Subject: Crop-spraying octocopter for our truck bays

Hello,

We supply spraying equipment to builders of farm service trucks, who fit it into their own bodies beside a mixing tank and a charger. Their customers ask for an aircraft for plots that tractors can't reach. Please design us a crop-spraying octocopter with a 10-litre tank. We expect to sell 3,000 a year.

It must lift 10 kg of spray and stay under 25 kg at take-off, where the heavier licence class begins. The truck's charger serves 44.4 V packs. One pack must give 0.16 h of hover with a full tank, at no more than 3,250 W, so that the truck's generator can recharge packs as fast as they are flown. A full tank should be sprayed out within 7 minutes. Our customers stock 110-degree flat-fan tips with a 15 mm flange. The aircraft must take these, with the fans across the flight path.

The bay is 900 x 900 mm and 550 mm high, and the aircraft rides in it standing on its own feet. One person must be able to make it ready, stow it, change the pack and swap a tip by hand, without tools. It is filled from a 50 mm spout.

It works in spray mist, dust and sun, and is hosed down every evening. Pilots are often new, so allow for landings at 3 g with a full tank.

The truck builders compare us with a towed sprayer, so cost matters. We aim at a works cost of about 3,500 euros with one pack. If weight and cost pull against each other, tell us which way you went. How it is made, and by whom, is up to you.

Kind regards,
Purchasing, spraying systems

---

## What 25 kg and 0.16 h demand

I budget 12.5 kg for the aircraft with its pack, so 22.5 kg at take-off.

- Hover: 22.5 x 9.81 / 8 = 27.6 N per rotor. At the 25 kg limit it is 30.7 N.
- Full thrust: 50 N per rotor, 1.6 times the weight at 25 kg.
- Energy: 12 Ah at a hover current of 73 A lasts 0.164 h until empty and draws 73 x 44.4 = 3,241 W.
- Landing: 25 x 9.81 x 3 / 4 = 184 N per leg.

Rotor diameter decides the current. Neighbouring rotors stand 582 mm apart on a 1,520 mm circle, so 533 mm propellers leave 49 mm between tips. For equal thrust, power goes inversely with diameter.

## Getting eight rotors into a 900 mm bay

| Choice | Taken | Alternative | Why it loses |
|---|---|---|---|
| Arms | Four Y arms, 3.6 m of tube | Eight straight arms, 5.1 m | Hinged at the body, each is 625 mm long; turned sideways by 90 degrees, its rotor is still 639 mm from the centre, beyond the bay's corner at 636 mm |
| Fold | Sideways, about vertical pins | Downward at the fork | The rotor hangs 406 mm below a plane 416 mm up, so its 71 mm base meets the floor |
| Propeller | 533 mm | 457 mm | 73 x 533/457 = 85 A, only 0.14 h until empty |
| Pack | In a well in the tank's top | On top of the body | 3.7 kg would stand on the cover and block the electronics |
| Tubes | Aluminium 7075-T6 | Carbon fibre | Saves about 0.5 kg, but works against the cost aim |

Folded, two branches of neighbouring forks lie side by side, 57 mm apart. Foam holders clip over both and over their blades. The bundle measures about 790 mm square and 493 mm high.

## A fold that doesn't rattle

With only the 4 mm pin, thrust would work on a hinge lug 20 mm high. Each 0.1 mm of play there moves the rotor by 0.1 x 406/20 = 2 mm. So the aluminium hinge end lies 50 mm deep in a cradle of the fork. The force at its mouth is 50 N x 412 mm / 50 mm, about 410 N. A threaded sleeve closes the cradle's coned nose like a collet and takes up play. Once the cone is loose, ten turns, 15 mm, free the fold.

The fork is two like nylon halves round the arm, so one mould serves both. One rotor's thrust also twists its half about the arm: 50 N x 291 mm = 14.5 N m. This prises the joint apart at the crotch, so one bolt stands above and one below it, besides the four at the socket.

Tubes at full thrust:

- Branch, 22 x 1, at the hinge dowel's holes: 50 N x 326 mm / 269 mm³ = 61 MPa.
- Inner arm, 30 x 1, at the clamp's dowel hole: 100 N x 592 mm / 575 mm³ = 103 MPa.

7075-T6 yields near 500 MPa. At the holes' edges the stress can be three times as high, about 310 MPa, so full thrust doesn't bend the tubes for good. Their life under changing thrust and vibration isn't shown; fatigue at the holes has to be worked out before release.

## Rotor and motor

| | Hover | Peak |
|---|---|---|
| Speed | 3,700 rpm | 5,000 rpm |
| Thrust | 28 N | 50 N |
| Torque | 0.7 N m | 1.2 N m |
| Shaft power | 271 W | 628 W |
| Supply current | 9 A | 17.5 A |

A frameless 130 rpm/V outrunner rated at 770 W drives each propeller directly. At peak it draws 17.5 x 44.4 = 777 W, so full thrust is for seconds only. The shaft runs in two 688 bearings, and the lower one takes the thrust. Each blade pulls about 1 kN on its pivot. An 8 mm steel spacer carries it, held by the hub below and a strap above.

The motor bases are closed against spray, so the speed controllers need air from elsewhere. A fan in each bell draws it through a filter in the body and along the arms, and blows it out through the windings.

## Spray and tank

Four tips at 0.43 l/min use the pump's full 1.7 l/min. They hang under the four side rotors, whose downwash carries the spray into the crop. Bayonet caps key each tip, so the fan direction can't be set wrongly.

The tank hangs between the legs on four bolts. Its top slopes 15 degrees behind the pack, so spills run off backward. Rotomoulded tanks scatter in size, so the bolts have shims, and the outer holes of the pump carrier and both strap eyelets are oval.

## Materials and processes at 3,000 a year

| Pieces | Material | Process | What it asks of the shape |
|---|---|---|---|
| Arms, branches, legs, skids | 7075-T6 tube | Sawn; all but the skids drilled | Straight, 1 mm wall |
| Frame plates, deck | 7075-T6 | Laser cut | Flat |
| Arm clamps | 6061-T6 | Extruded, sawn | One section |
| Bells, stator seats, hinge ends | A380 | Die cast, turned | Draft, stock on the seats |
| Propeller hubs, straps | 6061-T6 | Stamped; hubs then machined | Flat outline |
| Forks, bases, sleeves, fans, blades, leg fittings | PA6-GF30 | Injection moulded | Draft, even walls |
| Body shells, grille | ASA | Injection moulded | 1.8 mm shell wall |
| Nozzle parts | Acetal | Injection moulded | Threads cut afterwards |
| Tank | HDPE | Rotomoulded | Round corners, closed insert sockets |

Parts used eight times run at 24,000 a year, which pays for moulds and die-casting dies.

Bought: motor sets, bearings, pump, tips, pack, flight controller, radar, radio and fasteners.

## Cables and hoses across eight hinges

Each pole has two 6 mm² leads, 36.5 A each in hover. Each speed controller has a 20 A fuse and a 16 AWG pair inside its arm. That run is 740 mm long. Its slack lies as a loose coil in the inner arm and pays out as the branch folds. The 8 x 6 mm spray hoses run outside, beside the tank and under the arms, so a leak stays away from the electronics.

## Building and servicing it

1. Build the arms with forks and branches, and clamp them between the frame plates.
2. Solder each speed controller above its open base, then screw down controller and motor.
3. Fit the deck, lower shell and landing gear, then hang the tank.
4. Fit nozzles, upper shell and propellers, and strap in the pack.

Four screws open the cover. The pack tilts by its loop and slides out forward over a ramp. Pulling either power plug isolates the aircraft.

## Check against the brief

| Target | Verdict |
|---|---|
| 10 litres, 10 kg | To be tested; estimated 11.8 litres to the brim |
| Under 25 kg | To be checked with the bigger pack and propellers; now 22.5 kg budgeted, about 23.5 kg by adding up the pieces |
| 0.16 h hover | Missed: about 0.131 h at the pieces' 23.5 kg and 0.140 h at the budgeted 22.5 kg, as 15% of the charge is kept for landing |
| 3,250 W | Missed at the pieces' 23.5 kg, about 3,460 W; 3,241 W at the budgeted 22.5 kg |
| 44.4 V pack | Met: 12 cells x 3.7 V = 44.4 V |
| Sprayed out in 7 min | Met: 10/1.7 = 5.9 min |
| Tips, fans across the path | Met: 15.3 mm seat for the 15 mm flange, fans within about 5 degrees |
| Bay 900 x 900 x 550 | To be checked with the bigger propellers; about 790 x 790 x 493 with those of 533 mm |
| By hand, without tools | To be tested for the lock sleeves, whose cone has a slope of 0.5 against nylon's friction of about 0.3; otherwise met, by clip-on holders, the strap's buckle, the pack's loop and plugs, and bayonet caps |
| 50 mm spout | Met: 62.8 mm bore |
| Mist, dust, sun, hosing | To be tested |
| 3 g landing | To be tested, for the nylon fittings and the legs' bolt holes; the leg tubes see 134 MPa on four legs, up to 268 MPa if one skid takes it all, and yield near 500 MPa, but at the holes' edges the stress can be three times as high, so a landing on one skid can make them yield there |
| 3,500 euros | Not costed, which must be done before release; aluminium tube and the shared fork mould serve it |

Trade-offs, and what must still change:

- **Weight against cost.** I chose cost. Carbon tubes would recover half of the extra kilogram. For 3,250 W at 23.5 kg the propellers must grow to at least 533 x 3,460/3,250, about 568 mm, on a wider rotor circle that keeps their tips apart; folded size and fork load then have to be worked out anew. The flight controller lands the aircraft when 15% of the charge is left: 1.8 Ah, or about 80 s at the 78 A that 23.5 kg takes. The other 10.2 Ah last only 0.131 h. Even at 73 A the pack must hold at least 73 x 0.16/0.85 = 13.7 Ah; its size has to be worked out with the propellers, as its weight costs power and uses up the 1.5 kg left below 25 kg.
- **Fork flexibility.** I estimate 10 mm of rise at the rotor at full thrust. At about double load the nylon is estimated at 99 MPa against a strength of about 110 when moist. Both need a load test. Heat in the sun and repeated loads lower that strength, so the fork's walls must also be recalculated for them.
- **Peak current.** Eight motors at peak take 140 A, 144 A with pump and electronics. A slow 100 A fuse could open in flight and drop the aircraft, so the pack's is rated 150 A. Each pole's two plug contacts and two leads then carry 72 A each. The contacts bear 90 A briefly, and a 6 mm² lead warms by about 1 K a second. For long spells they are rated only 45 A and 55 A, so the flight controller adds up the currents that the speed controllers report, and stops any climb after 10 s above 90 A. The fuse guards them against a short circuit, not against a long overload.
- **Sleeves.** A slim cone of 1 in 8 would wedge them fast as they close the cradle. Theirs is 1 in 1 on the diameter, a slope of 0.5 on each side, which nylon's friction of about 0.3 can't hold. A fifth of a turn past first contact takes up the cradle's 0.3 mm of play. Whether the cone does so evenly, stays tight in flight and still comes loose by hand when dusty has to be tested.
- **Holders.** They are loose pieces that grip only by their foam, so they can get lost, or let go of the branches on a rough road. This stays open: they need a strap that secures them, which isn't in the model yet.

## Too much power in hover, too little time in the air

The model that follows still has the 533 mm propellers and the 12 Ah pack. Both hold up its release, because they miss the brief's power and hover time.

design.py (build123d, millimetres) builds the pieces and their assembly, and ends with product, the parts list, where each made piece names the folder of its shop programs. Its other words: bodies: what moves as one, the first standing still; joins: how the copies of a body hold; joints: a tree, each at 0 in the pose drawn; stops: copies that meet at the end of a range; order: each copy with the way it comes from, and how far; show: about six seconds of the product at work; carries: the load of its use; yearly: how many are made in a year; spec: the ratings, loads, sizes and flows of such a product; drives: what moves each axis; tools: tool points with their payload; balances: it walks, flies, swims or balances; harnesses: wires and cables with their ends, holds and runs, cut to length; tolerances: datums, sizes and fits that matter, by piece. Part 1 of 4:

FILE: design.py
"""Crop spraying octocopter, 10 litres: eight rotors in pairs on four folding Y arms."""
import math
from functools import cache

from build123d import *


DRAFT = math.tan(math.radians(1.2))  # moulded walls
BORE_DRAFT = math.tan(math.radians(0.55))  # cored sockets

# Airframe
WHEELBASE = 1520
ARM_Z = 416  # the arm plane above the floor
FORK_R = 372
ROTOR_X = WHEELBASE / 2 * math.cos(math.radians(22.5)) - FORK_R
ROTOR_Y = WHEELBASE / 2 * math.sin(math.radians(22.5))
BRANCH_L = math.hypot(ROTOR_X, ROTOR_Y)
BRANCH_ANGLE = math.degrees(math.atan2(ROTOR_Y, ROTOR_X))
ARM_D, BRANCH_D, LEG_D, SKID_D, TUBE_WALL = 30, 22, 18, 20, 1
GLUE_GAP, BOND_GAP = 0.1, 0.2  # on the diameter: at the narrow end of a cored socket, and in a turned one
M3_CLEAR, M5_CLEAR, LOCATE_D = 3.4, 5.5, 3.1
M3_INSERT, RUBBER_GRIP = 4, 0.8  # a brass insert's hole and length; what rubber is drawn into its seat, on the diameter

# Body, z from the arm plane. Rows: z, reach along the arms, half width of a nose, reach between the arms
SHELL_WALL, SEAM, NOSE_CORNER = 1.8, 0.5, 9
UPPER_ROWS = [(SEAM, 135, 25, 108), (11.6, 134.5, 24.7, 105.2), (22, 130.5, 24.1, 95.7), (27.2, 121.6, 23.2, 83.2), (28.7, 102, 21.7, 69.4), (29.2, 84, 20, 55)]
LOWER_ROWS = [(-SEAM, 135, 25, 108), (-12.5, 134.3, 24.7, 107.3), (-23.2, 131.5, 24.3, 105.1), (-36.5, 121.6, 23.7, 97.6), (-48, 104.8, 22.8, 85.7),
              (-58, 86, 22, 73)]
BELLY_Z = LOWER_ROWS[-1][0]
NOSE_R = UPPER_ROWS[0][1]
COLLAR_D, COLLAR_NECK, COLLAR_L = 39, 35, 6
INTAKE_W, INTAKE_H, INTAKE_Z, INTAKE_FRONT, INTAKE_BACK = 97, 45, -33, -107.5, -94
GRILLE_T, GRILLE_SCREW_X, SLAT_PITCH, SLAT_GAP, SLAT_COUNT = 3, 42, 5.8, 3.6, 13
FILTER_T, GASKET_T = 10, 1.5
GRILLE_Y = INTAKE_BACK - FILTER_T
LEG_POCKET = [(74, -32, 5), (98, -66, 5), (150, -66), (150, 66), (98, 66, 5), (74, 32, 5)]
COVER_SCREW_R = 78.5
MAIN_GROMMET, SMALL_GROMMET, MAIN_LEAD_X = (30, 9), (13, 3), 7  # panel hole and bore
CABLE_EXITS = [(40, 40), (18, 52), (-40, 40)]  # pump, radar and compass
HOSE_TEE_X, HOSE_TEE_LUG, HOSE_TEE_LUG_T, HOSE_TEE_ARM, HOSE_TEE_DROP = 58, 11, 3.5, 20, 7

# Centre frame
PLATE_T, CLAMP_H, CLAMP_W, CLAMP_GAP = 2, 18, 45, 0.3
CLAMP_FROM, CLAMP_TO, CLAMP_BOLT_IN, CLAMP_BOLT_Y = 92, 128, 5, 19
CLAMP_MID = (CLAMP_FROM + CLAMP_TO) / 2
CLAMP_BOLTS = [(x, y) for x in (CLAMP_FROM + CLAMP_BOLT_IN, CLAMP_TO - CLAMP_BOLT_IN) for y in (-CLAMP_BOLT_Y, CLAMP_BOLT_Y)]
FRAME_Z = CLAMP_H + PLATE_T
TOP_WAIST, TOP_OPENING, BOTTOM_WAIST = 86, 145, 103
RIVET_NUTS, RIVET_FLANGE = {3: (5, 8, 7), 4: (6, 9, 8)}, 1  # across flats, flange, length as set
COVER_Z = FRAME_Z + RIVET_FLANGE
STANDOFF_AF, STANDOFF_STUD = 5.5, 8
POWER_BOARD, BOARD_T, POWER_POST_H = 92, 1.6, 8
POWER_POSTS = [(50, 0), (0, 50), (-50, 0), (0, -50)]
DECK_T, DECK_POST_H = 1.5, 25
DECK_POSTS = [(x, y) for x in (-11, 11) for y in (-66, 66)]
DECK_Z = DECK_POST_H - FRAME_Z + DECK_T
CONTROLLER, PAD_T = (50, 40, 15), 3
GPS_Y, GPS_D, GPS_H, RADIO_Y, RADIO = 43, 34, 12, -42, (34, 24, 10)
CABLE_WINDOW_X = 70
AERIALS, AERIAL_HOLE, AERIAL_L, AERIAL_PORT = [(-25, -67), (25, -67)], 6, 31, (11, -7)  # quarter-wave whips, with the bottom plate as their ground
WIRE_EYE_D, ROOT_EYE, BUSH_L, BUSH_FLANGE = 5.4, (7, -6), 5.5, 1.5

# Fork, x along the arm from the fork's centre
FORK_MOUTH, FORK_SEAT, FORK_D, FORK_DOWEL_X, FORK_LUG_Y, FORK_LUG_Z = -54, -14, 36, -32, 5.5, 25
FORK_BOLTS = [(FORK_DOWEL_X + x, z) for x in (-12, 12) for z in (-21, 21)]
FORK_HOLES = FORK_BOLTS + [(FORK_DOWEL_X, z) for _, z in FORK_BOLTS[:2]]  # the middle ones take the hose's tie
CROTCH_X, CROTCH_WASHER_T = 8, 0.5
CROTCH_BOLTS = [(CROTCH_X, z) for z in (-17, 17)]  # over and under the crotch, where thrust prises the halves apart
CROTCH_LUG_L, CROTCH_LUG_Y, CROTCH_LUG_Z, CROTCH_WEB, CROTCH_SLOT = 22, 7, 22, 5, 2  # their lugs
# Fold, x along the branch from the fork's centre, folding toward +y
STUB_D, PORT_D, CRADLE_D, SHOULDER, CRADLE_END = 24, 15, 28, 28, 78
PIVOT, PIN_D, PIN_PLAY, LUG_R, CHEEK_R = (33.5, 12.5), 4, 0.03, 5.3, 7
SHANK_D, SHANK_BORE, SHANK_PLAY = 20, 13, 0.15
SHANK_LIP_R = 2  # the mouth that the harness slides over as the branch folds
COLLET_D, COLLET_TAPER = 27.5, 1  # the cradle's nose, a cone of 1 in 1, too steep for nylon's friction to hold
SEAL_BORE, SEAL_CORD, SEAL_SEAT = 15, 2, 1.5
LOCK_THREAD, LOCK_PITCH, LOCK_TURNS, LOCK_RUN_OFF = 27, 1.5, 10, 25  # turns that free the fold, and that leave the thread
SLEEVE_THREAD_FROM = CRADLE_END + 4  # leaves the nose room as the sleeve closes it
HINGE_WAIST, HINGE_SEAT, HINGE_END = 36, 84, 119
HINGE_NECK, HINGE_NECK_D, HINGE_DOWEL_X = 108, 25, 114  # the plain end, whose dowel sets the motor upright
SLEEVE_FROM, SLEEVE_TO, SLEEVE_D, SLEEVE_RIBS = 64, 105, 38, 14
FOLD_INNER, FOLD_OUTER, FOLD_END = 100, 87, 106  # a side's two branches stow side by side; at the end the motor reaches the next arm
HOLDER_T, HOLDER_SPAN, HOLDER_TOP = 26, 57, 77
HOLDER_SLOT_H, HOLDER_MOUTH, HOLDER_WEB = 12, 17, 13
HOLDERS = {1: (162, 20), 3: (160, 90), 5: (243, 35), 7: (270, -25)}  # branch: place along it, roll

# Motor base, about the rotor's axis, z from the arm plane, x outward
BASE_D, BASE_WALL, BASE_BOTTOM, BASE_RIM, BASE_TOP = 71, 2, -16, 13.5, 20
VENTS, VENT_W = 32, 3.2
SOCKET_D, SOCKET_MOUTH, SOCKET_SEAT, SOCKET_SCREWS = 26, -88, -36, (-58, -74)
MOTOR_SCREW_R, MOTOR_SCREW_Z, COLUMN_D = 29, -13.5, 9.6
BASE_DRAINS, BASE_DRAIN_D = [(29, 0), (-29, 0)], 2.5
LAMP_W, LAMP_H, LAMP_Z, LAMP_SEAT, LAMP_PROUD = 44, 14, 4, 0.9, 1
ESC_D, ESC_Z, ESC_SCREW_Y = 64, -8.5, 27
TIP_EYE_Z = 6.6
STEM_PAD, STEM_SINK = (26, 30, 4), 1.5  # the nozzle's flange and its recess
NOZZLE_SCREWS = [(x, y) for x in (-9, 9) for y in (-11, 11)]

# Motor 6010, its inside
SEAT_Z, SEAT_D, SEAT_T, SEAT_TOP = 10.5, 66.2, 2, 35
SEAT_FACE, SEAT_RIM_BORE = BASE_RIM + 0.5, 61.4  # the lid stands above the vents' sills, and sheds water through them
SEAT_SEAL, SEAT_GROOVE = (64, 1.5), (64.1, 11.25, 13.25)  # an O-ring, squeezed by a fifth
SEAT_LEAD_Z, SEAT_LEAD_L, SEAT_LEAD_ANGLE = 12.6, 1.2, 20  # a cone in the base leads it past the vents' sills
BEARING_BORE, BEARING_D, BEARING_W, BEARING_RING = 8, 16, 5, 10.6  # 688
STATOR_D, STATOR_H, STATOR_BORE, STATOR_Z, SLOTS, MAGNETS = 60, 10, 34, 23, 24, 28
RING_D, RING_BORE, RING_Z, RING_TOP, AIR_GAP = 66.6, 64.4, 21, 36, 0.4
LEAD_R, LEAD_ANGLE, LEAD_GROMMET = 25, 105, (7.5, 4.5)
BELL_D, BELL_Z, BELL_ROOF, BELL_TOP, BELL_FACE, BELL_HUB_D, BELL_HUB_Z = 69, 26, 45.5, 47, 48, 27, 42
# Each bearing has one pressed and one sliding ring, so that no fitting force passes through its balls
BEARING_SEAT, JOURNAL_D = BEARING_D - 0.01, BEARING_BORE - 0.01  # the lower, which takes the thrust: N7 and g6
FLOATING_SEAT, TIGHT_JOURNAL_D, PRELOAD_GAP = BEARING_D + 0.02, BEARING_BORE + 0.005, 0.5  # the upper, which floats on a wave washer: G7 and k5
BELL_NOSE = SEAT_TOP + PRELOAD_GAP
UPPER_BEARING_Z = BELL_NOSE - BEARING_W
SHAFT_FROM, SHAFT_TO = 7.5, 54
SHAFT_PRESS = 0.012  # in the bell, at most: m5 in H6, a light press that the die casting bears
FAN_D, FAN_BLADES, FAN_Z, FAN_T = 61, 12, 38.5, 1.2

# Propeller 21 x 7 inch: 28 N for 0.7 N m at 3,700 rpm, 50 N at 5,000. Stations: radius, chord, thickness
PROP_D, PROP_PITCH = 533, 178
BLADE_PIVOT, BLADE_BOSS_D, BLADE_LAND, BLADE_CAMBER = 19, 24, 0.9, 0.025
BLADE_LAG, BLADE_LEAD = 105, 125  # until it meets a hub screw
BLADE_SECTION = [(0, 0), (0.1, 0.65), (0.35, 1), (0.7, 0.65), (1, 0)]  # shares of the chord and of the thickness
BLADE_STATIONS = [(23, 19, 5.4), (36, 21, 5), (52, 31, 4.4), (72, 42, 4), (97, 48, 3.7), (130, 46, 3.2), (168, 40, 2.7),
                  (205, 33, 2.3), (235, 26, 1.9), (255, 18, 1.6), (PROP_D / 2, 9, 1.3)]
HUB_T, HUB_SCREW_Y, WASHER_T, WAVE_GAP, HUB_STRAP_T = 8, 10, 0.8, 0.7, 2
SPACER_D, SPACER_BORE, SPACER_L, SPACER_SINK = 8, 4.2, 10, 2  # a blade swings on a steel spacer that is let into the hub
BLADE_ROOT_T = SPACER_L - SPACER_SINK - WAVE_GAP - 2 * WASHER_T
HUB_TOP = BELL_FACE + HUB_T
BLADE_Z = HUB_TOP + WASHER_T + BLADE_ROOT_T / 2
HUB_STRAP_Z = HUB_TOP + SPACER_L - SPACER_SINK
PROP_HEADINGS = (85, 92, 105, 115, 175, 80, 133, 53)

# Landing gear; in a leg's frame z runs up the leg from its mount
SKID_X, SKID_L, FOOT_D, FOOT_L, FOOT_END = 216, 410, 35, 50, 6
SPLAY, LEG_Y, LEG_FROM, LEG_L = 16, 50, -6, 374
MOUNT_Z = ARM_Z - FRAME_Z - SHELL_WALL
MOUNT_X = SKID_X - (MOUNT_Z - FOOT_D / 2) * math.tan(math.radians(SPLAY))
LEG_SPAN = (MOUNT_Z - FOOT_D / 2) / math.cos(math.radians(SPLAY))
MOUNT_INNER, MOUNT_T, MOUNT_DEPTH, FITTING_D = 75, 4, 36, 24
MOUNT_SCREWS = [(x, s * y) for x, y in ((81, 23), (97, 31)) for s in (-1, 1)]
MOUNT_SLEEVE_D = 6
MOUNT_ROOF = 2.5  # over each socket, keeps rain and wash water out of the leg
BRACKET_AT, BRACKET_HEAD, BRACE_AT = -150, 13, -235
TANK_BOLT_D, TANK_BOLT_L, TANK_BOLT_HOLE = 6, 40, 6.4
TANK_SHIM = 1.6  # two on each bolt, put on either side of the bracket to suit a tank up to 3.2 wide or narrow
BRACKET_REACH = TANK_BOLT_L - BRACKET_HEAD - 2 * TANK_SHIM
COMPASS, COMPASS_AT = (14, 10, 30), -332  # behind the left rear leg, far from the heavy currents
TEE_D, TEE_L, TEE_H, TEE_SEAT = 27, 46, 40, LEG_SPAN + LEG_FROM - LEG_L

# Tank. Levels: z, half width, front and rear of the core that the corner radius rounds
TANK_TOP, TANK_BELT, TANK_BOTTOM, TANK_R, TANK_WALL = 287, 206, 121, 24, 2.5
INSERT_D, INSERT_L, INSERT_PROUD = 10, 11, 1  # inserts in closed sockets
TANK_GAP = BRACKET_REACH + TANK_SHIM + INSERT_PROUD  # from a leg's axis
tank_side = lambda z: MOUNT_X + (MOUNT_Z - z) * math.tan(math.radians(SPLAY)) - (TANK_GAP + TANK_R) / math.cos(math.radians(SPLAY))
TANK_BAND, TANK_CROWN = 240, TANK_TOP - TANK_R
TANK_REAR, TANK_REAR_LEAN, TANK_SLOPE = 184, 10, 15  # the top falls away behind the battery, so that spills run off
SLOPE_FOOT = TANK_REAR - (TANK_BAND - TANK_BELT) * math.tan(math.radians(TANK_REAR_LEAN))
SLOPE_HEAD = SLOPE_FOOT - (TANK_CROWN - TANK_BAND) / math.tan(math.radians(TANK_SLOPE))
TANK_CORE = [(TANK_BOTTOM + TANK_R, 94, -112, 150), (TANK_BELT, tank_side(TANK_BELT), -172, TANK_REAR),
             (TANK_BAND, tank_side(TANK_BAND), -171, SLOPE_FOOT), (TANK_CROWN, tank_side(TANK_CROWN), -156, SLOPE_HEAD)]
WELL, WELL_Y, WELL_DRAFT, WELL_RAMP = (157, 202, 55), -21, 1.5, 25  # the pack is drawn out up the front wall
GUTTER_W, GUTTER_FROM, GUTTER_DEPTH, GUTTER_FALL = 22, 55, 6, 3  # drains the well through the left side
PACK, PACK_TILT = (151, 195, 56), 15
PACK_SOCKET = (64, -92, 6)
HANDLE_SPAN, HANDLE_RISE, HANDLE_T, HANDLE_W, HANDLE_LEAN = 110, 24, 4, 8, 35
STRAP_Y, STRAP_X, STRAP_W, STRAP_T, STRAP_END = -34, 94, 30, 2, 10
STRAP_EYELET = (8.5, M5_CLEAR)  # oval along the strap, as its inserts move with the tank's shrinkage
FILLER_HOLE, FILLER_BORE, FILLER_THREAD, FILLER_PITCH, FILLER_H = 68, 63.6, 72, 4, 31
CAP_D, CAP_H, CAP_ROOF, CAP_SEAL, CAP_THREAD_L = 82, 19, 2.5, 1.6, 12
VENT_STEM, VENT_R = 2.5, 3.6
DRAIN_Y, DRAIN_HOLE, DRAIN_THREAD, DRAIN_PITCH, DRAIN_L = 132, 21, 16, 2, 5
PIPE_X, PIPE_HOLE, PIPE_RISE, ELBOW_TURN = 62, 20, 14, 45
PIPE_STEM, PIPE_KNEE, PIPE_FOOT = 14, -12, (0, 17, TANK_BOTTOM + TANK_WALL + 2)  # mid floor
CARRIER_T, CARRIER_BEND, CARRIER_X, CARRIER_Z, CARRIER_END, CARRIER_UP = 1.5, 2, 78, 210, 272, 40
CARRIER_SCREWS = [(-62, 26), (0, 26), (62, 26)]  # across and up the tank's rear face
CARRIER_SLOT = (8.5, M5_CLEAR)  # for the outer screws, whose inserts move with the tank's shrinkage
CARRIER_WINDOW, CARRIER_WINDOWS = (28, 18, 6), [(-31, 22), (31, 22)]
PUMP_AT, PUMP_AXIS, PUMP_HEAD_X = (18, 245), 27, 42
PUMP_FEET = [(x, y) for x in (-22, 22) for y in (-18, 18)]
RADAR_AT, RADAR, RADAR_SCREW_Y = (-52, 245), (50, 50, 20), 16

# Nozzle, z from the underside of a motor base, the hose toward -x
NOZZLE_BRANCHES = (0, 3, 4, 7)
HOSE_D, INLET_Z, INLET_THREAD, NUT_FROM, NUT_SEAT, INLET_END = 8, -12.5, 10, 22, 29, 38
STEM_D, STEM_BORE, STEM_FLANGE, STEM_END, NOZZLE_BORE = 14, 8.6, 2.5, -59, 7
SPIGOT_D, SPIGOT_L, SPIGOT_FLAT = 13, 10, 5.6  # the welded joint of stem and body, clocked by a flat
VALVE_Z, VALVE_SEAT, VALVE_FACE, VALVE_THREAD, VALVE_PORT = -72, 7, 20, 8, 3.2
VALVE_PILOT, VALVE_SEAL = 2.8, 1.6  # for an O-ring 2.5 x 2
KNOB_D, KNOB_FROM, KNOB_TO, KNOB_THREAD = 30, 21, 42, (11.2, 18)
BARREL_D, NOZZLE_END, TIP_GASKET_T, TIP_SEAL = 20, -100, 3, 2.5
BAYONET_D, BAYONET_R, BAYONET_Z, BAYONET_TURN, BAYONET_DETENT = 4, 12.2, -95, 60, 0.3  # two lugs that the cap turns on to
TIP_FLANGE, TIP_FLANGE_T, TIP_D, TIP_FLATS = 15, 2.5, 11, 8  # the usual flanged spray tip, its flats along its fan
TIP_CAP_D, TIP_CAP_TOP, TIP_CAP_WEB, TIP_CAP_END = 31, -89, -107.5, -119

# Electrics
VOLTS, HOVER_AMPS, MOTOR_AMPS, MOTOR_PEAK_AMPS, PUMP_VOLTS, PUMP_AMPS = 44.4, 73, 9, 17.5, 24, 1.7
ARM_RUN = 740  # the braided length from wire bush to motor base, with the slack for the fold
COIL_FROM, COIL_R, COIL_PITCH, COIL_TURNS = 115, 9, 75, 3  # the slack of an arm's two bundles lies as a loose twin coil in its tube
ESC_LEAD_X, ESC_PHASE_X, ESC_PHASE_PITCH = -19, 14, 9
ARM_LEADS = [*[(ESC_LEAD_X, y, 1.9) for y in (2.6, -2.6)], *[(ESC_LEAD_X - 4, y, 0.8) for y in (2.4, 0, -2.4)]]  # x, y, plated hole
MOTOR_LEADS = [(ESC_PHASE_X, k * ESC_PHASE_PITCH, 1.6) for k in (1, 0, -1)]
CABLE_D, CLIP_T, CLIP_EYE = 3.6, 2, (9.5, 2.8)  # the cables outside the body, and their clips
PLUS_LEADS = [(-9.5, 3.5, 3.6), (-3.5, 9.5, 3.6)]
MINUS_LEADS = [(y, x, d) for x, y, d in PLUS_LEADS]
BATTERY_LEADS = PLUS_LEADS + MINUS_LEADS
POWER_PLUG_Y, SIGNAL_PLUG_Y, LINK_R, PUMP_PLUG_R = 8, 21, 37, 37
LINK_NETS = ["+5V", "GND", *[f"PWM{n}" for n in range(1, 9)], "TLM", "PUMP", "VSENSE", "ISENSE", "GND"]

ALONG_X = Plane.YZ
AGAINST_X = Plane((0, 0, 0), (0, 1, 0), (-1, 0, 0))
ALONG_Y = Plane((0, 0, 0), (1, 0, 0), (0, 1, 0))
CUT = Mode.SUBTRACT
UP = (Align.CENTER, Align.CENTER, Align.MIN)


def at(x=0, y=0, z=0, plane=Plane.XY):
    """That plane, moved to a point."""
    return Plane((x, y, z), plane.x_dir, plane.z_dir)


def polar(r, angle):
    return r * math.cos(math.radians(angle)), r * math.sin(math.radians(angle))


def on_arms(points):
    """Points given along and across one arm, repeated on all four."""
    return [tuple(Vector(p).rotate(Axis.Z, 45 + 90 * k))[:2] for k in range(4) for p in points]


def outline(points, plane=Plane.XY):
    """A sketch through corner points; a third value rounds that corner."""
    with BuildSketch(plane) as sketch:
        Polygon(*[p[:2] for p in points], align=None)
        for p in points:
            if len(p) > 2:
                fillet(sketch.vertices().sort_by_distance((*p[:2], 0))[0], p[2])
    return sketch.sketch


def oblong(w, h, r, plane=Plane.XY):
    """A sketch of a rectangle with round corners; r = None rounds its ends fully."""
    with BuildSketch(plane) as sketch:
        SlotOverall(w, h) if r is None else RectangleRounded(w, h, r) if r else Rectangle(w, h)
    return sketch.sketch


def hexagon(across, plane=Plane.XY):
    return outline([polar(across / math.sqrt(3), 60 * k) for k in range(6)], plane)


def feature(solid, planes, mode=Mode.ADD):
    """Adds or cuts a solid on one plane, or on each of a pattern of planes."""
    with Locations(planes):
        add(solid, mode=mode)


def turned(profile, planes=Plane.XY, mode=Mode.ADD):
    """Revolves (diameter, height) points about each plane's normal."""
    feature(revolve(outline([(p[0] / 2, *p[1:]) for p in profile], Plane.XZ), Axis.Z, mode=Mode.PRIVATE), planes, mode)


def blended(sections, planes=Plane.XY, mode=Mode.ADD):
    """A ruled loft through sketches, which gives a feature its draft."""
    feature(loft(sections, ruled=True, mode=Mode.PRIVATE), planes, mode)


def peg(d, start, end, planes=Plane.XY, taper=0.0, mode=Mode.ADD):
    """A boss or bore of diameter d at start; its radius grows by taper toward end."""
    turned([(0, start), (d, start), (d + 2 * taper * abs(end - start), end), (0, end)], planes, mode)


def pad(w, h, r, start, end, planes=Plane.XY, taper=0.0, mode=Mode.ADD):
    """A pad, rib or pocket of w x h at start; each side grows by taper toward end."""
    first, more = oblong(w, h, r, at(z=start)), taper * abs(end - start)
    if taper:
        blended([first, oblong(w + 2 * more, h + 2 * more, r and r + more, at(z=end))], planes, mode)
    else:
        feature(extrude(first, end - start, dir=(0, 0, 1), mode=Mode.PRIVATE), planes, mode)


def sharp_edges(part):
    """The edges at which two faces meet at an angle."""
    normals = {}
    for face in part.faces():
        for edge in face.edges():
            normals.setdefault(edge, []).append(face.normal_at(edge @ 0.5))
    return [edge for edge, (a, *others) in normals.items() if any(a.dot(b) < 0.95 for b in others)]


def around(r, count, first=0.0, plane=Plane.XY):
    """Planes evenly spaced on a circle, their x pointing outward."""
    return [Plane(plane.location * Rot(0, 0, first + 360 * k / count) * Pos(r, 0, 0)) for k in range(count)]


# ---------------------------------------------------------------- body

def body_plan(z, nose, half, waist, corner=NOSE_CORNER):
    """The body's outline: a flat nose at each arm, and hollow arcs between them."""
    ends = on_arms([(nose, -half), (nose, half)])
    with BuildSketch(Plane.XY.offset(z)) as sketch:
        with BuildLine():
            for k in range(4):
                Line(ends[2 * k], ends[2 * k + 1])
                ThreePointArc(ends[2 * k + 1], polar(waist, 90 + 90 * k), ends[(2 * k + 2) % 8])
        make_face()
        fillet(sketch.vertices(), corner)
    return sketch.sketch


def shell_sections(rows, wall=0.0):
    """Sections of a shell's skin or, with a wall, of the room in it."""
    side, last = math.copysign(1, rows[-1][0]), len(rows) - 1
    sink = lambda k: wall * max(0.3, math.sin(math.pi / 2 * min(1, 1.4 * k / last)))
    return [body_plan(z - side * sink(k), nose - wall, half - wall / 2, waist - wall, NOSE_CORNER - wall) for k, (z, nose, half, waist) in enumerate(rows)]


def leg_pockets(grow=0.0):
    """Cuts the recesses for the two leg mounts."""
    top, depth = -FRAME_Z - SHELL_WALL + grow, 45
    blended([outline([(p[0] - g, p[1] + math.copysign(g, p[1]) * (0.55 if abs(p[1]) < 40 else 1), *p[2:]) for p in LEG_POCKET], at(z=z))
             for z, g in ((top, grow), (top - depth, grow + depth * DRAFT))], around(0, 2), CUT)


ARM_AXES = [plane.location * ALONG_X.location for plane in around(0, 4, 45)]


def upper_room():
    with BuildPart() as room:
        loft(shell_sections(UPPER_ROWS, SHELL_WALL))
        peg(10, COVER_Z, 40, around(COVER_SCREW_R, 4, 45), DRAFT, CUT)
    return room.part


def make_upper_shell():
    with BuildPart() as shell:
        loft(shell_sections(UPPER_ROWS))
        add(upper_room(), mode=CUT)
        peg(COLLAR_NECK, NOSE_R - 6, NOSE_R + 2, ARM_AXES, mode=CUT)
        peg(6.8, COVER_Z + SHELL_WALL, 40, around(COVER_SCREW_R, 4, 45), DRAFT, CUT)
        peg(M3_CLEAR, COVER_Z - 1, COVER_Z + 3, around(COVER_SCREW_R, 4, 45), mode=CUT)
    return shell.part


def intake_pocket(mode):
    """The filter's pocket, and the air windows behind it."""
    pad(INTAKE_W + 0.2, INTAKE_H + 0.2, 2, INTAKE_BACK, INTAKE_FRONT - 40, at(z=INTAKE_Z, plane=ALONG_Y), BORE_DRAFT, mode)
    pad(21, 32, 3, INTAKE_BACK + 4, INTAKE_BACK - 1, [at(x, 0, INTAKE_Z - 1, ALONG_Y) for x in (-25, 0, 25)], DRAFT, mode)


FLOOR_Z, DUCT_ROOF, DUCT_W = BELLY_Z + SHELL_WALL, INTAKE_Z + INTAKE_H / 2 + 2.2, INTAKE_W + 4.6


def lower_room():
    with BuildPart() as room:
        loft(shell_sections(LOWER_ROWS, SHELL_WALL))
        pad(INTAKE_W + 1, 40, 2, FLOOR_Z, -30, at(y=INTAKE_BACK + 14), DRAFT)
        pad(DUCT_W, 40, 2, DUCT_ROOF, BELLY_Z - 2, at(y=INTAKE_BACK + 1.6 - 20), DRAFT, CUT)
        leg_pockets(SHELL_WALL)
        peg(6, FLOOR_Z + 6.5, BELLY_Z, around(HOSE_TEE_X - HOSE_TEE_LUG, 2), DRAFT, CUT)
    return room.part


def make_lower_shell():
    with BuildPart() as shell:
        loft(shell_sections(LOWER_ROWS))
        pad(DUCT_W, 50, 2, BELLY_Z, DUCT_ROOF, at(y=INTAKE_FRONT + 26.2), DRAFT)
        leg_pockets()
        add(lower_room(), mode=CUT)
        peg(COLLAR_NECK, NOSE_R - 6, NOSE_R + 2, ARM_AXES, mode=CUT)
        intake_pocket(CUT)
        posts = [at(x, 0, INTAKE_Z, ALONG_Y) for x in (-GRILLE_SCREW_X, GRILLE_SCREW_X)]
        turned([(0, GRILLE_Y + 6), (1.7, GRILLE_Y + 6), (1.8, GRILLE_Y), (5, GRILLE_Y), (5.5, INTAKE_BACK + 0.5), (0, INTAKE_BACK + 0.5)], posts)
        peg(RIVET_NUTS[4][1] + 0.3, -FRAME_Z - 3, -FRAME_Z + 1, [at(s * x, y) for s in (-1, 1) for x, y in MOUNT_SCREWS], mode=CUT)
        peg(2.3, FLOOR_Z + 5.2, BELLY_Z - 1, around(HOSE_TEE_X - HOSE_TEE_LUG, 2), BORE_DRAFT, CUT)
        peg(MAIN_GROMMET[0], FLOOR_Z + 1, BELLY_Z - 1, mode=CUT)
        peg(SMALL_GROMMET[0], FLOOR_Z + 1, BELLY_Z - 1, [at(x, y) for x, y in CABLE_EXITS], mode=CUT)
    return shell.part


def make_shell_gasket():
    """One of four strips between the arm collars: 1.5 sponge in a seam of 1."""
    _, nose, half, waist = UPPER_ROWS[0]
    with BuildPart() as gasket:
        extrude(body_plan(0, nose - 0.2, half - 0.1, waist - 0.2), GASKET_T)
        extrude(body_plan(0, nose - 4, half - 2, waist - 4, NOSE_CORNER - 4), GASKET_T, mode=CUT)
        apex = COLLAR_NECK / 2 * math.sqrt(2)
        extrude(outline([(apex, 0), (apex + 120, -120), (apex + 120, 120)]), GASKET_T, mode=Mode.INTERSECT)
    return gasket.part


def make_grille():
    with BuildPart() as grille:
        pad(INTAKE_W, INTAKE_H, 2, 0, GRILLE_T, taper=-DRAFT)
        for y, h in ((7, 26), (-14, 12)):
            pad(SLAT_GAP, h, 0, 0, GRILLE_T, [at((k - SLAT_COUNT // 2) * SLAT_PITCH, y) for k in range(SLAT_COUNT)], DRAFT, CUT)
        for x in (-GRILLE_SCREW_X, GRILLE_SCREW_X):
            turned([(0, 0), (2.4, 0), (2.4, GRILLE_T / 2), (4.8, GRILLE_T / 2), (5, GRILLE_T), (0, GRILLE_T)], at(x), CUT)
    return grille.part


def make_air_filter():
    with BuildPart() as foam:
        with BuildSketch():
            RectangleRounded(INTAKE_W, INTAKE_H, 2)
            with GridLocations(INTAKE_W, 0, 2, 1):
                SlotOverall(INTAKE_W - 2 * GRILLE_SCREW_X + 6, 6, mode=CUT)
        extrude(amount=FILTER_T)
    return foam.part


def make_arm_collar():
    bore = ARM_D - RUBBER_GRIP
    with BuildPart() as collar:
        turned([(bore, -5), (COLLAR_D - 2, -5), (COLLAR_D - 2, -3.6), (COLLAR_NECK, -3.6), (COLLAR_NECK, 0), (COLLAR_D, 0),
                (COLLAR_D, COLLAR_L, 2.5), (bore, COLLAR_L)])
    return collar.part


def make_wire_bush():
    """Grips two bundles in an arm's inner end and lets the cooling air by."""
    d, (across, up) = ARM_D - 2 * TUBE_WALL + RUBBER_GRIP, ROOT_EYE
    with BuildPart() as bush:
        turned([(0, -BUSH_FLANGE), (ARM_D + 1, -BUSH_FLANGE), (ARM_D + 1, 0), (d, 0), (d, BUSH_L - 1), (d - 1.4, BUSH_L), (0, BUSH_L)])
        with BuildSketch():
            with Locations((0, 4.2)):
                SlotOverall(21, 11)
            SlotOverall(24, 4.6, rotation=90)
            with Locations((-across, up), (across, up)):
                Circle(WIRE_EYE_D / 2)
        extrude(amount=BUSH_L, both=True, mode=CUT)
    return bush.part


def make_top_plate():
    with BuildPart() as plate:
        extrude(body_plan(0, CLAMP_TO, 24, TOP_WAIST, 4), PLATE_T)
        with BuildSketch():
            Circle(TOP_OPENING / 2)
            with Locations(on_arms(CLAMP_BOLTS)):
                Circle(M3_CLEAR / 2)
            with PolarLocations(COVER_SCREW_R, 4, 45):
                add(hexagon(RIVET_NUTS[3][0] + 0.1))
        extrude(amount=PLATE_T, mode=CUT)
    return plate.part


def make_bottom_plate():
    with BuildPart() as plate:
        extrude(body_plan(0, CLAMP_TO, 24, BOTTOM_WAIST, 4), PLATE_T)
        with BuildSketch():
            Circle(34)
            with Locations((0, INTAKE_BACK + 4 - 15)):
                RectangleRounded(INTAKE_W + 10, 30, 4)
            with Locations((0, 84)):
                SlotOverall(76, 18)
            with PolarLocations(CABLE_WINDOW_X, 2):
                SlotOverall(44, 16, rotation=90)
            with PolarLocations(CABLE_WINDOW_X - 13, 2):
                SlotOverall(18, 3, rotation=90)  # for cable ties
            with PolarLocations(66, 4, 45):
                RectangleRounded(30, 34, 8)
            with Locations(on_arms(CLAMP_BOLTS) + POWER_POSTS + DECK_POSTS):
                Circle(M3_CLEAR / 2)
            with Locations(AERIALS):
                Circle(AERIAL_HOLE / 2)
            with PolarLocations(0, 2), Locations(MOUNT_SCREWS):
                add(hexagon(RIVET_NUTS[4][0] + 0.1))
        extrude(amount=PLATE_T, mode=CUT)
    return plate.part


def make_deck():
    with BuildPart() as deck:
        extrude(outline([(x * s, y * s, 4) for s in (1, -1) for x, y in ((15, -70.5), (27, -24), (27, 24), (15, 70.5))]), DECK_T)
        with Locations(DECK_POSTS):
            Hole(M3_CLEAR / 2)
    return deck.part


def make_damping_pad():
    with BuildPart() as foam:
        pad(CONTROLLER[0] - 4, CONTROLLER[1] - 4, 4, 0, PAD_T)
    return foam.part


def clamp_section():
    """Half a tube clamp: an arch between two bolt columns."""
    with BuildSketch(ALONG_X) as section:
        Circle(CLAMP_H - 0.6)
        Rectangle(12, 2 * CLAMP_H)
        with GridLocations(2 * CLAMP_BOLT_Y, 0, 2, 1):
            RectangleRounded(CLAMP_W - 2 * CLAMP_BOLT_Y, 2 * CLAMP_H, 0.6)
        fillet([v for v in section.vertices() if 5 < abs(v.Y) < 10], 1.6)
        Circle(ARM_D / 2, mode=CUT)
        with Locations((0, CLAMP_GAP - CLAMP_H)):
            Rectangle(2 * CLAMP_W, 2 * CLAMP_H, mode=CUT)
    return section.sketch


def make_arm_clamp():
    with BuildPart() as clamp:
        extrude(clamp_section(), CLAMP_MID - CLAMP_FROM, both=True)
        with Locations([(x - CLAMP_MID, y) for x, y in CLAMP_BOLTS]):
            Hole(M3_CLEAR / 2)
        Hole(3 / 2)
    return clamp.part


# ---------------------------------------------------------------- arms

ARM_TUBE_L = FORK_R + FORK_SEAT - CLAMP_FROM
ARM_DOWEL_AT, FORK_DOWEL_AT = CLAMP_MID - CLAMP_FROM, FORK_R + FORK_DOWEL_X - CLAMP_FROM
BRANCH_TUBE_L = BRANCH_L + SOCKET_SEAT - HINGE_SEAT
BRANCH_TUBE_HOLES = [BRANCH_L + x - HINGE_SEAT for x in SOCKET_SCREWS]
HINGE_DOWEL_AT = HINGE_DOWEL_X - HINGE_SEAT
SKID_TUBE_L = SKID_L - 2 * FOOT_END


def tube(d, length, holes=()):
    """A tube along x, with locating holes in its lower wall."""
    with BuildPart() as part:
        with BuildSketch(ALONG_X):
            Circle(d / 2)
            Circle(d / 2 - TUBE_WALL, mode=CUT)
        extrude(amount=length)
        for x in holes:
            peg(LOCATE_D, 0, -d, at(x), mode=CUT)
    return part.part


def make_inner_arm():
    with BuildPart() as arm:
        add(tube(ARM_D, ARM_TUBE_L, [ARM_DOWEL_AT]))
        peg(LOCATE_D, -ARM_D, ARM_D, at(FORK_DOWEL_AT, plane=ALONG_Y), mode=CUT)
    return arm.part


def make_branch():
    with BuildPart() as branch:
        add(tube(BRANCH_D, BRANCH_TUBE_L, BRANCH_TUBE_HOLES))
        with Locations((HINGE_DOWEL_AT, 0)):
            Hole(LOCATE_D / 2)
    return branch.part


def shank_d(x):
    """The hinge end's shank tapers with the cradle that it lies in."""
    return SHANK_D + 2 * BORE_DRAFT * (x - PIVOT[0])


FORK_SIDES = [Rot(0, 0, -BRANCH_ANGLE) * Rot(180, 0, 0), Rot(0, 0, BRANCH_ANGLE)]
FORK_FRAME = Rot(0, 0, -BRANCH_ANGLE)  # the arm's frame, seen from a branch
FORK_AXIS, FORK_SEAM = (Plane(FORK_FRAME * plane.location) for plane in (ALONG_X, ALONG_Y))
FORK_BORE = [(0, FORK_MOUTH - 1), (ARM_D + 5, FORK_MOUTH - 1), (ARM_D + GLUE_GAP, FORK_MOUTH + 0.8), (ARM_D + GLUE_GAP, FORK_SEAT), (ARM_D - 2.4, FORK_SEAT + 0.4),
             (25, 0), (8, 12), (0, 13)]
SEAL_RECESS = SEAL_BORE + 2 * SEAL_CORD - 0.3  # keeps the ring when the fold is open
FORK_PORT = [(0, 2), (PORT_D - 0.5, 2), (PORT_D, SHOULDER - SEAL_SEAT), (SEAL_RECESS, SHOULDER - SEAL_SEAT), (SEAL_RECESS, SHOULDER + 1), (0, SHOULDER + 1)]


def cradle(mode, end=CRADLE_END + 1):
    """The open channel that the hinge end swings into, and the port in its shoulder."""
    blended([oblong(40 + shank_d(x) + 2 * SHANK_PLAY, shank_d(x) + 2 * SHANK_PLAY, None, at(x, 20, 0, ALONG_X)) for x in (SHOULDER, end)], mode=mode)
    turned(FORK_PORT, ALONG_X, mode)


def fork_prong():
    """Stub, clevis cheeks and the cradle, whose coned nose the sleeve closes on the hinge end."""
    px, py = PIVOT
    with BuildPart() as prong:
        turned([(0, 0), (STUB_D, 0), (STUB_D, SHOULDER - 6), (CRADLE_D, SHOULDER - 3), (CRADLE_D, 50), (CRADLE_D + 2.4, 51), (CRADLE_D + 2.4, 54),
                (CRADLE_D, 55), (CRADLE_D, CRADLE_END - COLLET_TAPER * (CRADLE_D - COLLET_D)), (COLLET_D, CRADLE_END), (0, CRADLE_END - 2)], ALONG_X)
        extrude(outline([(7.1, -20), (7.5, 0), (7.1, 20), (30, 20), (30, -20)], ALONG_X.offset(px)), 80, dir=(1, 0, 0), mode=CUT)
        cheek = lambda z, less: outline([(px - CHEEK_R - 1.5 + less, 1 + less), (px + CHEEK_R + 8 - less, 1 + less),
                                         (px + CHEEK_R - 1 - less, py + CHEEK_R - less, 6 - less), (px - CHEEK_R + less, py + CHEEK_R - less, 6 - less)], at(z=z))
        high = CRADLE_D / 2 + 0.2
        loft([cheek(z, abs(z) * DRAFT) for z in (-high, 0, high)], ruled=True)
        peg(PIN_D + 0.2, -20, 20, at(px, py), mode=CUT)
    return prong.part


def crotch_lugs():
    """The lugs of the two bolts at the crotch, each cored to an H whose web takes the bolt and whose open slots drain."""
    slots = [Pos(CROTCH_X + s * (CROTCH_WEB + CROTCH_LUG_L) / 2, CROTCH_LUG_Y / 2) for s in (-1, 1)]
    with BuildPart() as lugs:
        for z in (-CROTCH_LUG_Z, CROTCH_LUG_Z):
            pad(CROTCH_LUG_L, 2 * CROTCH_LUG_Y - 0.1, 1, z, 0, Pos(CROTCH_X, 0), BORE_DRAFT)
            pad(CROTCH_LUG_L, CROTCH_SLOT, 0.5, 0, z, slots, BORE_DRAFT, CUT)
    return lugs.part


def fork_moulding():
    """One side of a Y, with x along its branch. Two like halves are bonded and bolted round the arm, as slides draw only square."""
    with BuildPart() as fork:
        turned([(0, FORK_MOUTH), (FORK_D + 0.6, FORK_MOUTH), (FORK_D + 1.6, FORK_MOUTH + 0.5), (FORK_D + 1.6, FORK_MOUTH + 4), (FORK_D, FORK_MOUTH + 5),
                (FORK_D, FORK_SEAT + 2), (32, 1, 12), (14, 15), (0, 16)], FORK_AXIS.location * Rot(0, 0, 180))
        for z in (-FORK_LUG_Z, FORK_LUG_Z):
            pad(32, 2 * FORK_LUG_Y - 0.1, 2, z, z / 2, FORK_FRAME * Pos(FORK_DOWEL_X, 0), BORE_DRAFT)
        add(fork_prong())
        add(FORK_FRAME * crotch_lugs())
        turned(FORK_BORE, FORK_AXIS.location * Rot(0, 0, 180), CUT)
        cradle(CUT)
        split(bisect_by=FORK_SEAM)
    return fork.part


def make_fork_half():
    with BuildPart() as fork:
        add(fork_moulding())
        peg(M3_CLEAR, -1, FORK_LUG_Y + 1, [FORK_SEAM.location * Pos(x, z) for x, z in FORK_HOLES], mode=CUT)
        peg(M3_CLEAR, -1, CROTCH_LUG_Y + 1, [FORK_SEAM.location * Pos(x, z) for x, z in CROTCH_BOLTS], mode=CUT)
        peg(LOCATE_D, 0, FORK_D, FORK_SEAM.location * Pos(FORK_DOWEL_X, 0), mode=CUT)
    return fork.part


def hinge_casting(stock=0.0):
    """The hinge end without its neck and its holes; stock lies on the thread and in the tube's seat."""
    px, py = PIVOT
    seat, end = BRANCH_D + BOND_GAP - 2 * stock, HINGE_END + stock
    lean, edge = (2 * DRAFT * (HINGE_END - HINGE_SEAT), 0.05) if stock else (0, 1)
    with BuildPart() as hinge:
        turned([(0, SHOULDER), (SHANK_D - 1.4, SHOULDER), (SHANK_D, px), (shank_d(CRADLE_END), CRADLE_END + 0.2),
                (LOCK_THREAD + 2 * stock, CRADLE_END + 3.2 + stock), (LOCK_THREAD + 2 * stock, end - edge),
                (LOCK_THREAD + 2 * stock - 2 * edge, end), (0, end)], ALONG_X)
        lug = lambda z, less: outline([(px - LUG_R + less, 4 + less), (px + LUG_R + 8 - less, 4 + less),
                                       (px + LUG_R - 2.2 - less, py + LUG_R - less, LUG_R - 0.2 - less), (px - LUG_R + less, py + LUG_R - less, LUG_R - 0.2 - less)], at(z=z))
        loft([lug(-SHANK_D / 2, 0.3), lug(0, 0), lug(SHANK_D / 2, 0.3)], ruled=True)
        turned([(0, SHOULDER - 1), (SHANK_D, SHOULDER - 1), (SHANK_D, SHOULDER), (SHANK_BORE + 0.4, SHOULDER, SHANK_LIP_R), (SHANK_BORE, HINGE_WAIST),
                (16.4, CRADLE_END), (18.4, HINGE_SEAT), *([(18.6, HINGE_SEAT + stock)] if stock else []), (seat - lean, HINGE_SEAT + stock),
                (seat, end - edge / 2), (seat + edge, end), (0, end)], ALONG_X, CUT)
    return hinge.part


HINGE_NECK_PROFILE = [(HINGE_NECK_D - 0.6, HINGE_END), (HINGE_NECK_D, HINGE_END - 0.3), (HINGE_NECK_D, HINGE_NECK + 1), (LOCK_THREAD, HINGE_NECK)]


def make_hinge_end():
    with BuildPart() as hinge:
        add(hinge_casting())
        turned([*HINGE_NECK_PROFILE, (LOCK_THREAD + 2, HINGE_NECK), (LOCK_THREAD + 2, HINGE_END)], ALONG_X, CUT)
        peg(3, 0, -HINGE_NECK_D, at(HINGE_DOWEL_X), mode=CUT)
        with Locations(PIVOT):
            Hole(PIN_D / 2)
    return hinge.part


PIN_GRIP, PIN_GROOVE = CRADLE_D + 0.8, (3.2, 0.65)  # groove to DIN 6799
PIN_PROFILE = [(0, 1.6), (6.4, 1.6), (7, 1.3), (7, 0), (PIN_D - PIN_PLAY, 0), (PIN_D - PIN_PLAY, -PIN_GRIP - 2.5), (PIN_D - 1, -PIN_GRIP - 3), (0, -PIN_GRIP - 3)]


def make_hinge_pin():
    with BuildPart() as pin:
        turned(PIN_PROFILE)
        groove, width = PIN_GROOVE
        turned([(groove, -PIN_GRIP), (PIN_D + 1, -PIN_GRIP), (PIN_D + 1, -PIN_GRIP - width), (groove, -PIN_GRIP - width)], mode=CUT)
    return pin.part

def lock_sleeve(cored=False):
    """Its thread runs on the hinge end. Drawn where its cone meets the cradle's nose; a fifth of a turn more closes the cradle."""
    mouth, relief, length, step = CRADLE_D + 0.4, LOCK_THREAD + 0.2, SLEEVE_TO - SLEEVE_FROM, SLEEVE_THREAD_FROM - SLEEVE_FROM
    cone = lambda d: CRADLE_END - SLEEVE_FROM + COLLET_TAPER * (COLLET_D - d)
    bore, lean = (LOCK_THREAD - LOCK_PITCH - 0.2, DRAFT) if cored else (LOCK_THREAD, 0)
    with BuildPart() as sleeve:
        turned([(0, 0), (34.6, 0), (33.4, length - 6), (31, length), (0, length)])
        blended([oblong(2 * r - 30, w, 0.8, at(15, 0, z)) for z, r, w in ((0, SLEEVE_D / 2, 3.4), (length - 12, SLEEVE_D / 2 - 0.5, 2.6), (length - 7, 16.4, 2.2))],
                around(0, SLEEVE_RIBS))
        turned([(0, 0), (mouth + 1.4, 0), (mouth + 0.2, 0.8), (mouth, cone(mouth)), (relief, cone(relief)), (relief - 0.1, step), (0, step)], mode=CUT)
        peg(bore, step, length, taper=-lean, mode=CUT)
    return sleeve.part


def make_lock_sleeve():
    return lock_sleeve()


def make_blade_holder():
    """Foam block with a notch for each of two folded branches, and a flared slot in the plane of each pair of blades."""
    mid = HOLDER_SPAN / 2
    with BuildPart() as holder:
        extrude(outline([(-19, -20, 7), (mid, -23, 60), (HOLDER_SPAN + 19, -20, 7), (HOLDER_SPAN + 16, 14), (HOLDER_SPAN + 23, 30, 12), (HOLDER_SPAN + 21, HOLDER_TOP, 6),
                         (-21, HOLDER_TOP, 6), (-23, 30, 12), (-16, 14)]), HOLDER_T / 2, both=True)
        with BuildSketch():
            for x, out in ((0, -1), (HOLDER_SPAN, 1)):
                with Locations((x, 0)):
                    Circle(BRANCH_D / 2 - RUBBER_GRIP)
                with Locations((x + 15 * out, 0)):
                    Rectangle(30, BRANCH_D - 6)
                with Locations((mid + (HOLDER_WEB / 2 + 30) * out, BLADE_Z)):
                    SlotOverall(60, HOLDER_SLOT_H)
                with Locations((x + 18 * out, BLADE_Z)):
                    Trapezoid(HOLDER_MOUTH, 12, 75, rotation=90 * out)
        extrude(amount=HOLDER_T, both=True, mode=CUT)
    return holder.part


# ---------------------------------------------------------------- motor units

SOCKET_BORE = [(0, SOCKET_MOUTH), (BRANCH_D + 1.7, SOCKET_MOUTH), (BRANCH_D + GLUE_GAP + 2 * BORE_DRAFT * (SOCKET_SEAT - SOCKET_MOUTH), SOCKET_MOUTH + 0.5),
               (BRANCH_D + GLUE_GAP, SOCKET_SEAT), (0, SOCKET_SEAT)]


def socket_bore(mode):
    """The branch's seat. Its floor has an air window, and an eye that the wires are pressed into."""
    turned(SOCKET_BORE, ALONG_X, mode)
    pad(17, 11, 5, SOCKET_SEAT, -28, at(z=-2.8, plane=ALONG_X), -BORE_DRAFT, mode)
    pad(WIRE_EYE_D - 1.4, TIP_EYE_Z, 0, SOCKET_SEAT, -28, at(z=TIP_EYE_Z / 2, plane=ALONG_X), -BORE_DRAFT, mode)
    peg(WIRE_EYE_D, SOCKET_SEAT, -28, at(z=TIP_EYE_Z, plane=ALONG_X), -BORE_DRAFT, mode)


def base_d(z):
    return BASE_D - 2 * DRAFT * abs(z) * 0.7


def lamp_patch(inner, outer, play=0.0):
    """The lamp's oval on the base's wall, between two diameters."""
    with BuildPart() as patch:
        pad(LAMP_W - 2 * play, LAMP_H - 2 * play, None, 24, 70, at(z=LAMP_Z, plane=ALONG_X), BORE_DRAFT)
        turned([(inner, -10), (outer, -10), (outer, 20), (inner, 20)], Rot(0, 0, 180), Mode.INTERSECT)
    return patch.part


def lamp_opening():
    """The lens's seat and the window behind it."""
    with BuildPart() as opening:
        add(lamp_patch(BASE_D - 2 * LAMP_SEAT, 3 * BASE_D))
        pad(26, 9, None, 29, 38, at(z=LAMP_Z, plane=ALONG_X), DRAFT)
    return opening.part


def make_motor_base():
    floor, inside = BASE_BOTTOM + BASE_WALL, BASE_D - 2 * BASE_WALL - 1
    with BuildPart() as room:
        bore = inside + 2 * BORE_DRAFT * (SEAT_LEAD_Z - floor)
        mouth = bore + 2 * SEAT_LEAD_L * math.tan(math.radians(SEAT_LEAD_ANGLE))
        turned([(0, floor), (inside, floor, 1), (bore, SEAT_LEAD_Z), (mouth, SEAT_LEAD_Z + SEAT_LEAD_L), (mouth + 0.3, BASE_TOP + 1), (0, BASE_TOP + 1)])
        pad(COLUMN_D + 7.4, COLUMN_D - 0.6, None, SEAT_Z, BASE_BOTTOM, around(MOTOR_SCREW_R + 4, 4, 45), BORE_DRAFT * 1.2, CUT)
        peg(4.8, ESC_Z, BASE_BOTTOM, around(ESC_SCREW_Y, 2, 90), DRAFT, CUT)
        pad(*[size + 2 * BASE_WALL for size in STEM_PAD[:2]], STEM_PAD[2] + BASE_WALL, floor + STEM_SINK, BASE_BOTTOM, taper=DRAFT, mode=CUT)
        peg(2 * M3_INSERT, ESC_Z - 0.5, BASE_BOTTOM, [at(x, y) for x, y in NOZZLE_SCREWS], DRAFT, CUT)
    with BuildPart() as base:
        turned([(0, BASE_BOTTOM), (base_d(BASE_BOTTOM), BASE_BOTTOM, 2.5), (BASE_D, 0), (base_d(BASE_TOP), BASE_TOP), (0, BASE_TOP)], Plane.XY.rotated((0, 0, 90)))
        peg(SOCKET_D, SOCKET_MOUTH, -25, ALONG_X)
        for x in SOCKET_SCREWS:
            peg(2 * M3_INSERT, BASE_BOTTOM, -BRANCH_D / 2, at(x), DRAFT)
        add(room.part, mode=CUT)
        socket_bore(CUT)
        peg(M3_INSERT, BASE_BOTTOM, -5, [at(x) for x in SOCKET_SCREWS], mode=CUT)
        pad(6, VENT_W, 0, BASE_RIM, BASE_TOP + 1, around(BASE_D / 2 - 1, VENTS, 180 / VENTS), DRAFT, CUT)
        peg(6, MOTOR_SCREW_Z, BASE_BOTTOM - 1, around(MOTOR_SCREW_R, 4, 45), DRAFT, CUT)
        peg(M3_CLEAR, MOTOR_SCREW_Z, SEAT_Z + 1, around(MOTOR_SCREW_R, 4, 45), BORE_DRAFT, CUT)
        peg(BASE_DRAIN_D, floor + 1, BASE_BOTTOM - 1, [at(x, y) for x, y in BASE_DRAINS], mode=CUT)
        peg(1.75, ESC_Z - 5.6, ESC_Z + 1, around(ESC_SCREW_Y, 2, 90), BORE_DRAFT, CUT)
        pad(STEM_PAD[0] + 0.4, STEM_PAD[1] + 0.4, STEM_PAD[2], BASE_BOTTOM + STEM_SINK, BASE_BOTTOM - 1, taper=DRAFT, mode=CUT)
        peg(M3_INSERT, BASE_BOTTOM + STEM_SINK + M3_INSERT + 0.5, BASE_BOTTOM, [at(x, y) for x, y in NOZZLE_SCREWS], mode=CUT)
        add(lamp_opening(), mode=CUT)
    return base.part


def make_lamp_lens():
    return lamp_patch(BASE_D - 2 * LAMP_SEAT, BASE_D + 2 * LAMP_PROUD, 0.15)


def stator_seat(stock=0.0):
    """Sealed lid of the base, bearing tube and stator hub, with four air ways between them."""
    hub_top, bore, upper = STATOR_Z + STATOR_H, BEARING_SEAT - 2 * stock, FLOATING_SEAT - 2 * stock
    lean = 0.3 if stock else 0
    with BuildPart() as seat:
        turned([(bore, SEAT_Z + 0.3), (bore + 0.6, SEAT_Z), (STATOR_BORE, SEAT_Z), (STATOR_BORE + 0.4, SEAT_FACE - SEAT_T), (SEAT_RIM_BORE - 0.2, SEAT_FACE - SEAT_T),
                (SEAT_RIM_BORE, SEAT_Z), (SEAT_D, SEAT_Z), (SEAT_D - 0.2, SEAT_FACE), (STATOR_BORE + 2.6, SEAT_FACE, 0.6), (STATOR_BORE + 2, STATOR_Z),
                (STATOR_BORE - 0.04 + 2 * stock + lean, STATOR_Z), (STATOR_BORE - 0.04 + 2 * stock - lean, hub_top - 0.4), (STATOR_BORE - 0.84 + 2 * stock, hub_top),
                (20.4, hub_top), (20.2, SEAT_TOP), (upper + 0.6, SEAT_TOP), (upper, SEAT_TOP - 0.3),
                (upper - lean, SEAT_TOP - BEARING_W + stock), (13.8, SEAT_TOP - BEARING_W + stock),
                (13.2, SEAT_Z + BEARING_W - stock), (bore - lean, SEAT_Z + BEARING_W - stock)])
        ways = []
        for z, w in ((SEAT_Z, 5.4), (SEAT_TOP, 4.2)):
            with BuildSketch(at(z=z), mode=Mode.PRIVATE) as way:
                SlotArc(Edge.make_circle(12.8, start_angle=-27, end_angle=27), w)
            ways.append(way.sketch)
        blended(ways, around(0, 4, 45), CUT)
        turned([(0, SEAT_Z), (6.6, SEAT_Z), (6.9, SEAT_FACE - 1), (6.6, SEAT_Z + 6), (0, SEAT_Z + 6)], around(MOTOR_SCREW_R, 4, 45))
        if not stock:
            peg(3, SEAT_Z, SEAT_Z + 6, around(MOTOR_SCREW_R, 4, 45), mode=CUT)
            root, low, high = SEAT_GROOVE
            turned([(root, low), (BASE_D, low), (BASE_D, high), (root, high)], mode=CUT)
        peg(LEAD_GROMMET[0], SEAT_FACE, SEAT_Z, at(*polar(LEAD_R, LEAD_ANGLE)), DRAFT, CUT)
    return seat.part


def make_stator_seat():
    return stator_seat()


BELL_SEAM = (37.5, 2, BELL_D - 1)  # the line round the bell: height, width, root diameter
RING_SEAT = RING_D + 0.06


def bell_casting(stock=0.0):
    seat = RING_SEAT - 2 * stock
    with BuildPart() as bell:
        turned([(BEARING_BORE - 3 * stock, BELL_FACE + stock), (BELL_HUB_D + 1 - 4 * stock, BELL_FACE + stock), (BELL_HUB_D + 5, BELL_TOP), (BELL_D - 0.5, BELL_TOP, 2), (BELL_D, BELL_Z),
                (seat + 0.6, BELL_Z), (seat, BELL_Z + 0.5), (seat - stock, RING_TOP), (RING_BORE + 0.6, RING_TOP), (RING_BORE, BELL_ROOF, 0.8),
                (BELL_HUB_D, BELL_ROOF), (BELL_HUB_D - 0.4, BELL_HUB_Z), (13, BELL_HUB_Z, 0.8), (BEARING_RING - 0.2, BELL_NOSE), (BEARING_BORE - 4.5 * stock, BELL_NOSE)])
    return bell.part


def make_bell():
    z, w, root = BELL_SEAM
    with BuildPart() as bell:
        add(bell_casting())
        turned([(root, z), (BELL_D + 1, z), (BELL_D + 1, z + w), (root, z + w)], mode=CUT)
        peg(3, BELL_FACE, BELL_HUB_Z - 1, around(HUB_SCREW_Y, 2, 90), mode=CUT)
    return bell.part


SHAFT_PROFILE = [(BEARING_BORE - 1, SHAFT_FROM), (JOURNAL_D, SHAFT_FROM + 0.5), (JOURNAL_D, UPPER_BEARING_Z - 1), (TIGHT_JOURNAL_D, UPPER_BEARING_Z),
                 (TIGHT_JOURNAL_D, BELL_NOSE), (BEARING_BORE + SHAFT_PRESS, BELL_NOSE + 0.5),
                 (BEARING_BORE + SHAFT_PRESS, BELL_FACE - 1), (JOURNAL_D, BELL_FACE - 0.5), (JOURNAL_D, SHAFT_TO - 0.3), (BEARING_BORE - 0.4, SHAFT_TO)]
SHAFT_GROOVE = (6, SEAT_Z - 0.8, SEAT_Z)  # to DIN 6799


def make_motor_shaft():
    d, low, high = SHAFT_GROOVE
    with BuildPart() as shaft:
        turned([(0, SHAFT_FROM), *SHAFT_PROFILE, (0, SHAFT_TO)])
        turned([(d, low), (10, low), (10, high), (d, high)], mode=CUT)
    return shaft.part


def make_fan():
    with BuildPart() as fan:
        turned([(BELL_HUB_D + 0.3, BELL_ROOF), (FAN_D, BELL_ROOF), (FAN_D - 0.1, BELL_ROOF - FAN_T), (BELL_HUB_D + 0.4, BELL_ROOF - FAN_T)])
        pad(11, 1.2, 0, BELL_ROOF - FAN_T, FAN_Z, around(23, FAN_BLADES), -DRAFT)
    return fan.part


HUB_OUTLINE = [(-26, -6, 4), (0, -16.5, 14), (26, -6, 4), (26, 6, 4), (0, 16.5, 14), (-26, 6, 4)]


def make_prop_hub():
    with BuildPart() as hub:
        extrude(outline(HUB_OUTLINE), HUB_T)
        Hole(BEARING_BORE / 2)
        with PolarLocations(HUB_SCREW_Y, 2, 90):
            Hole(M3_CLEAR / 2)
        with PolarLocations(BLADE_PIVOT, 2):
            Hole(4 / 2)
        peg(SPACER_D, HUB_T - SPACER_SINK, HUB_T, around(BLADE_PIVOT, 2), mode=CUT)
    return hub.part
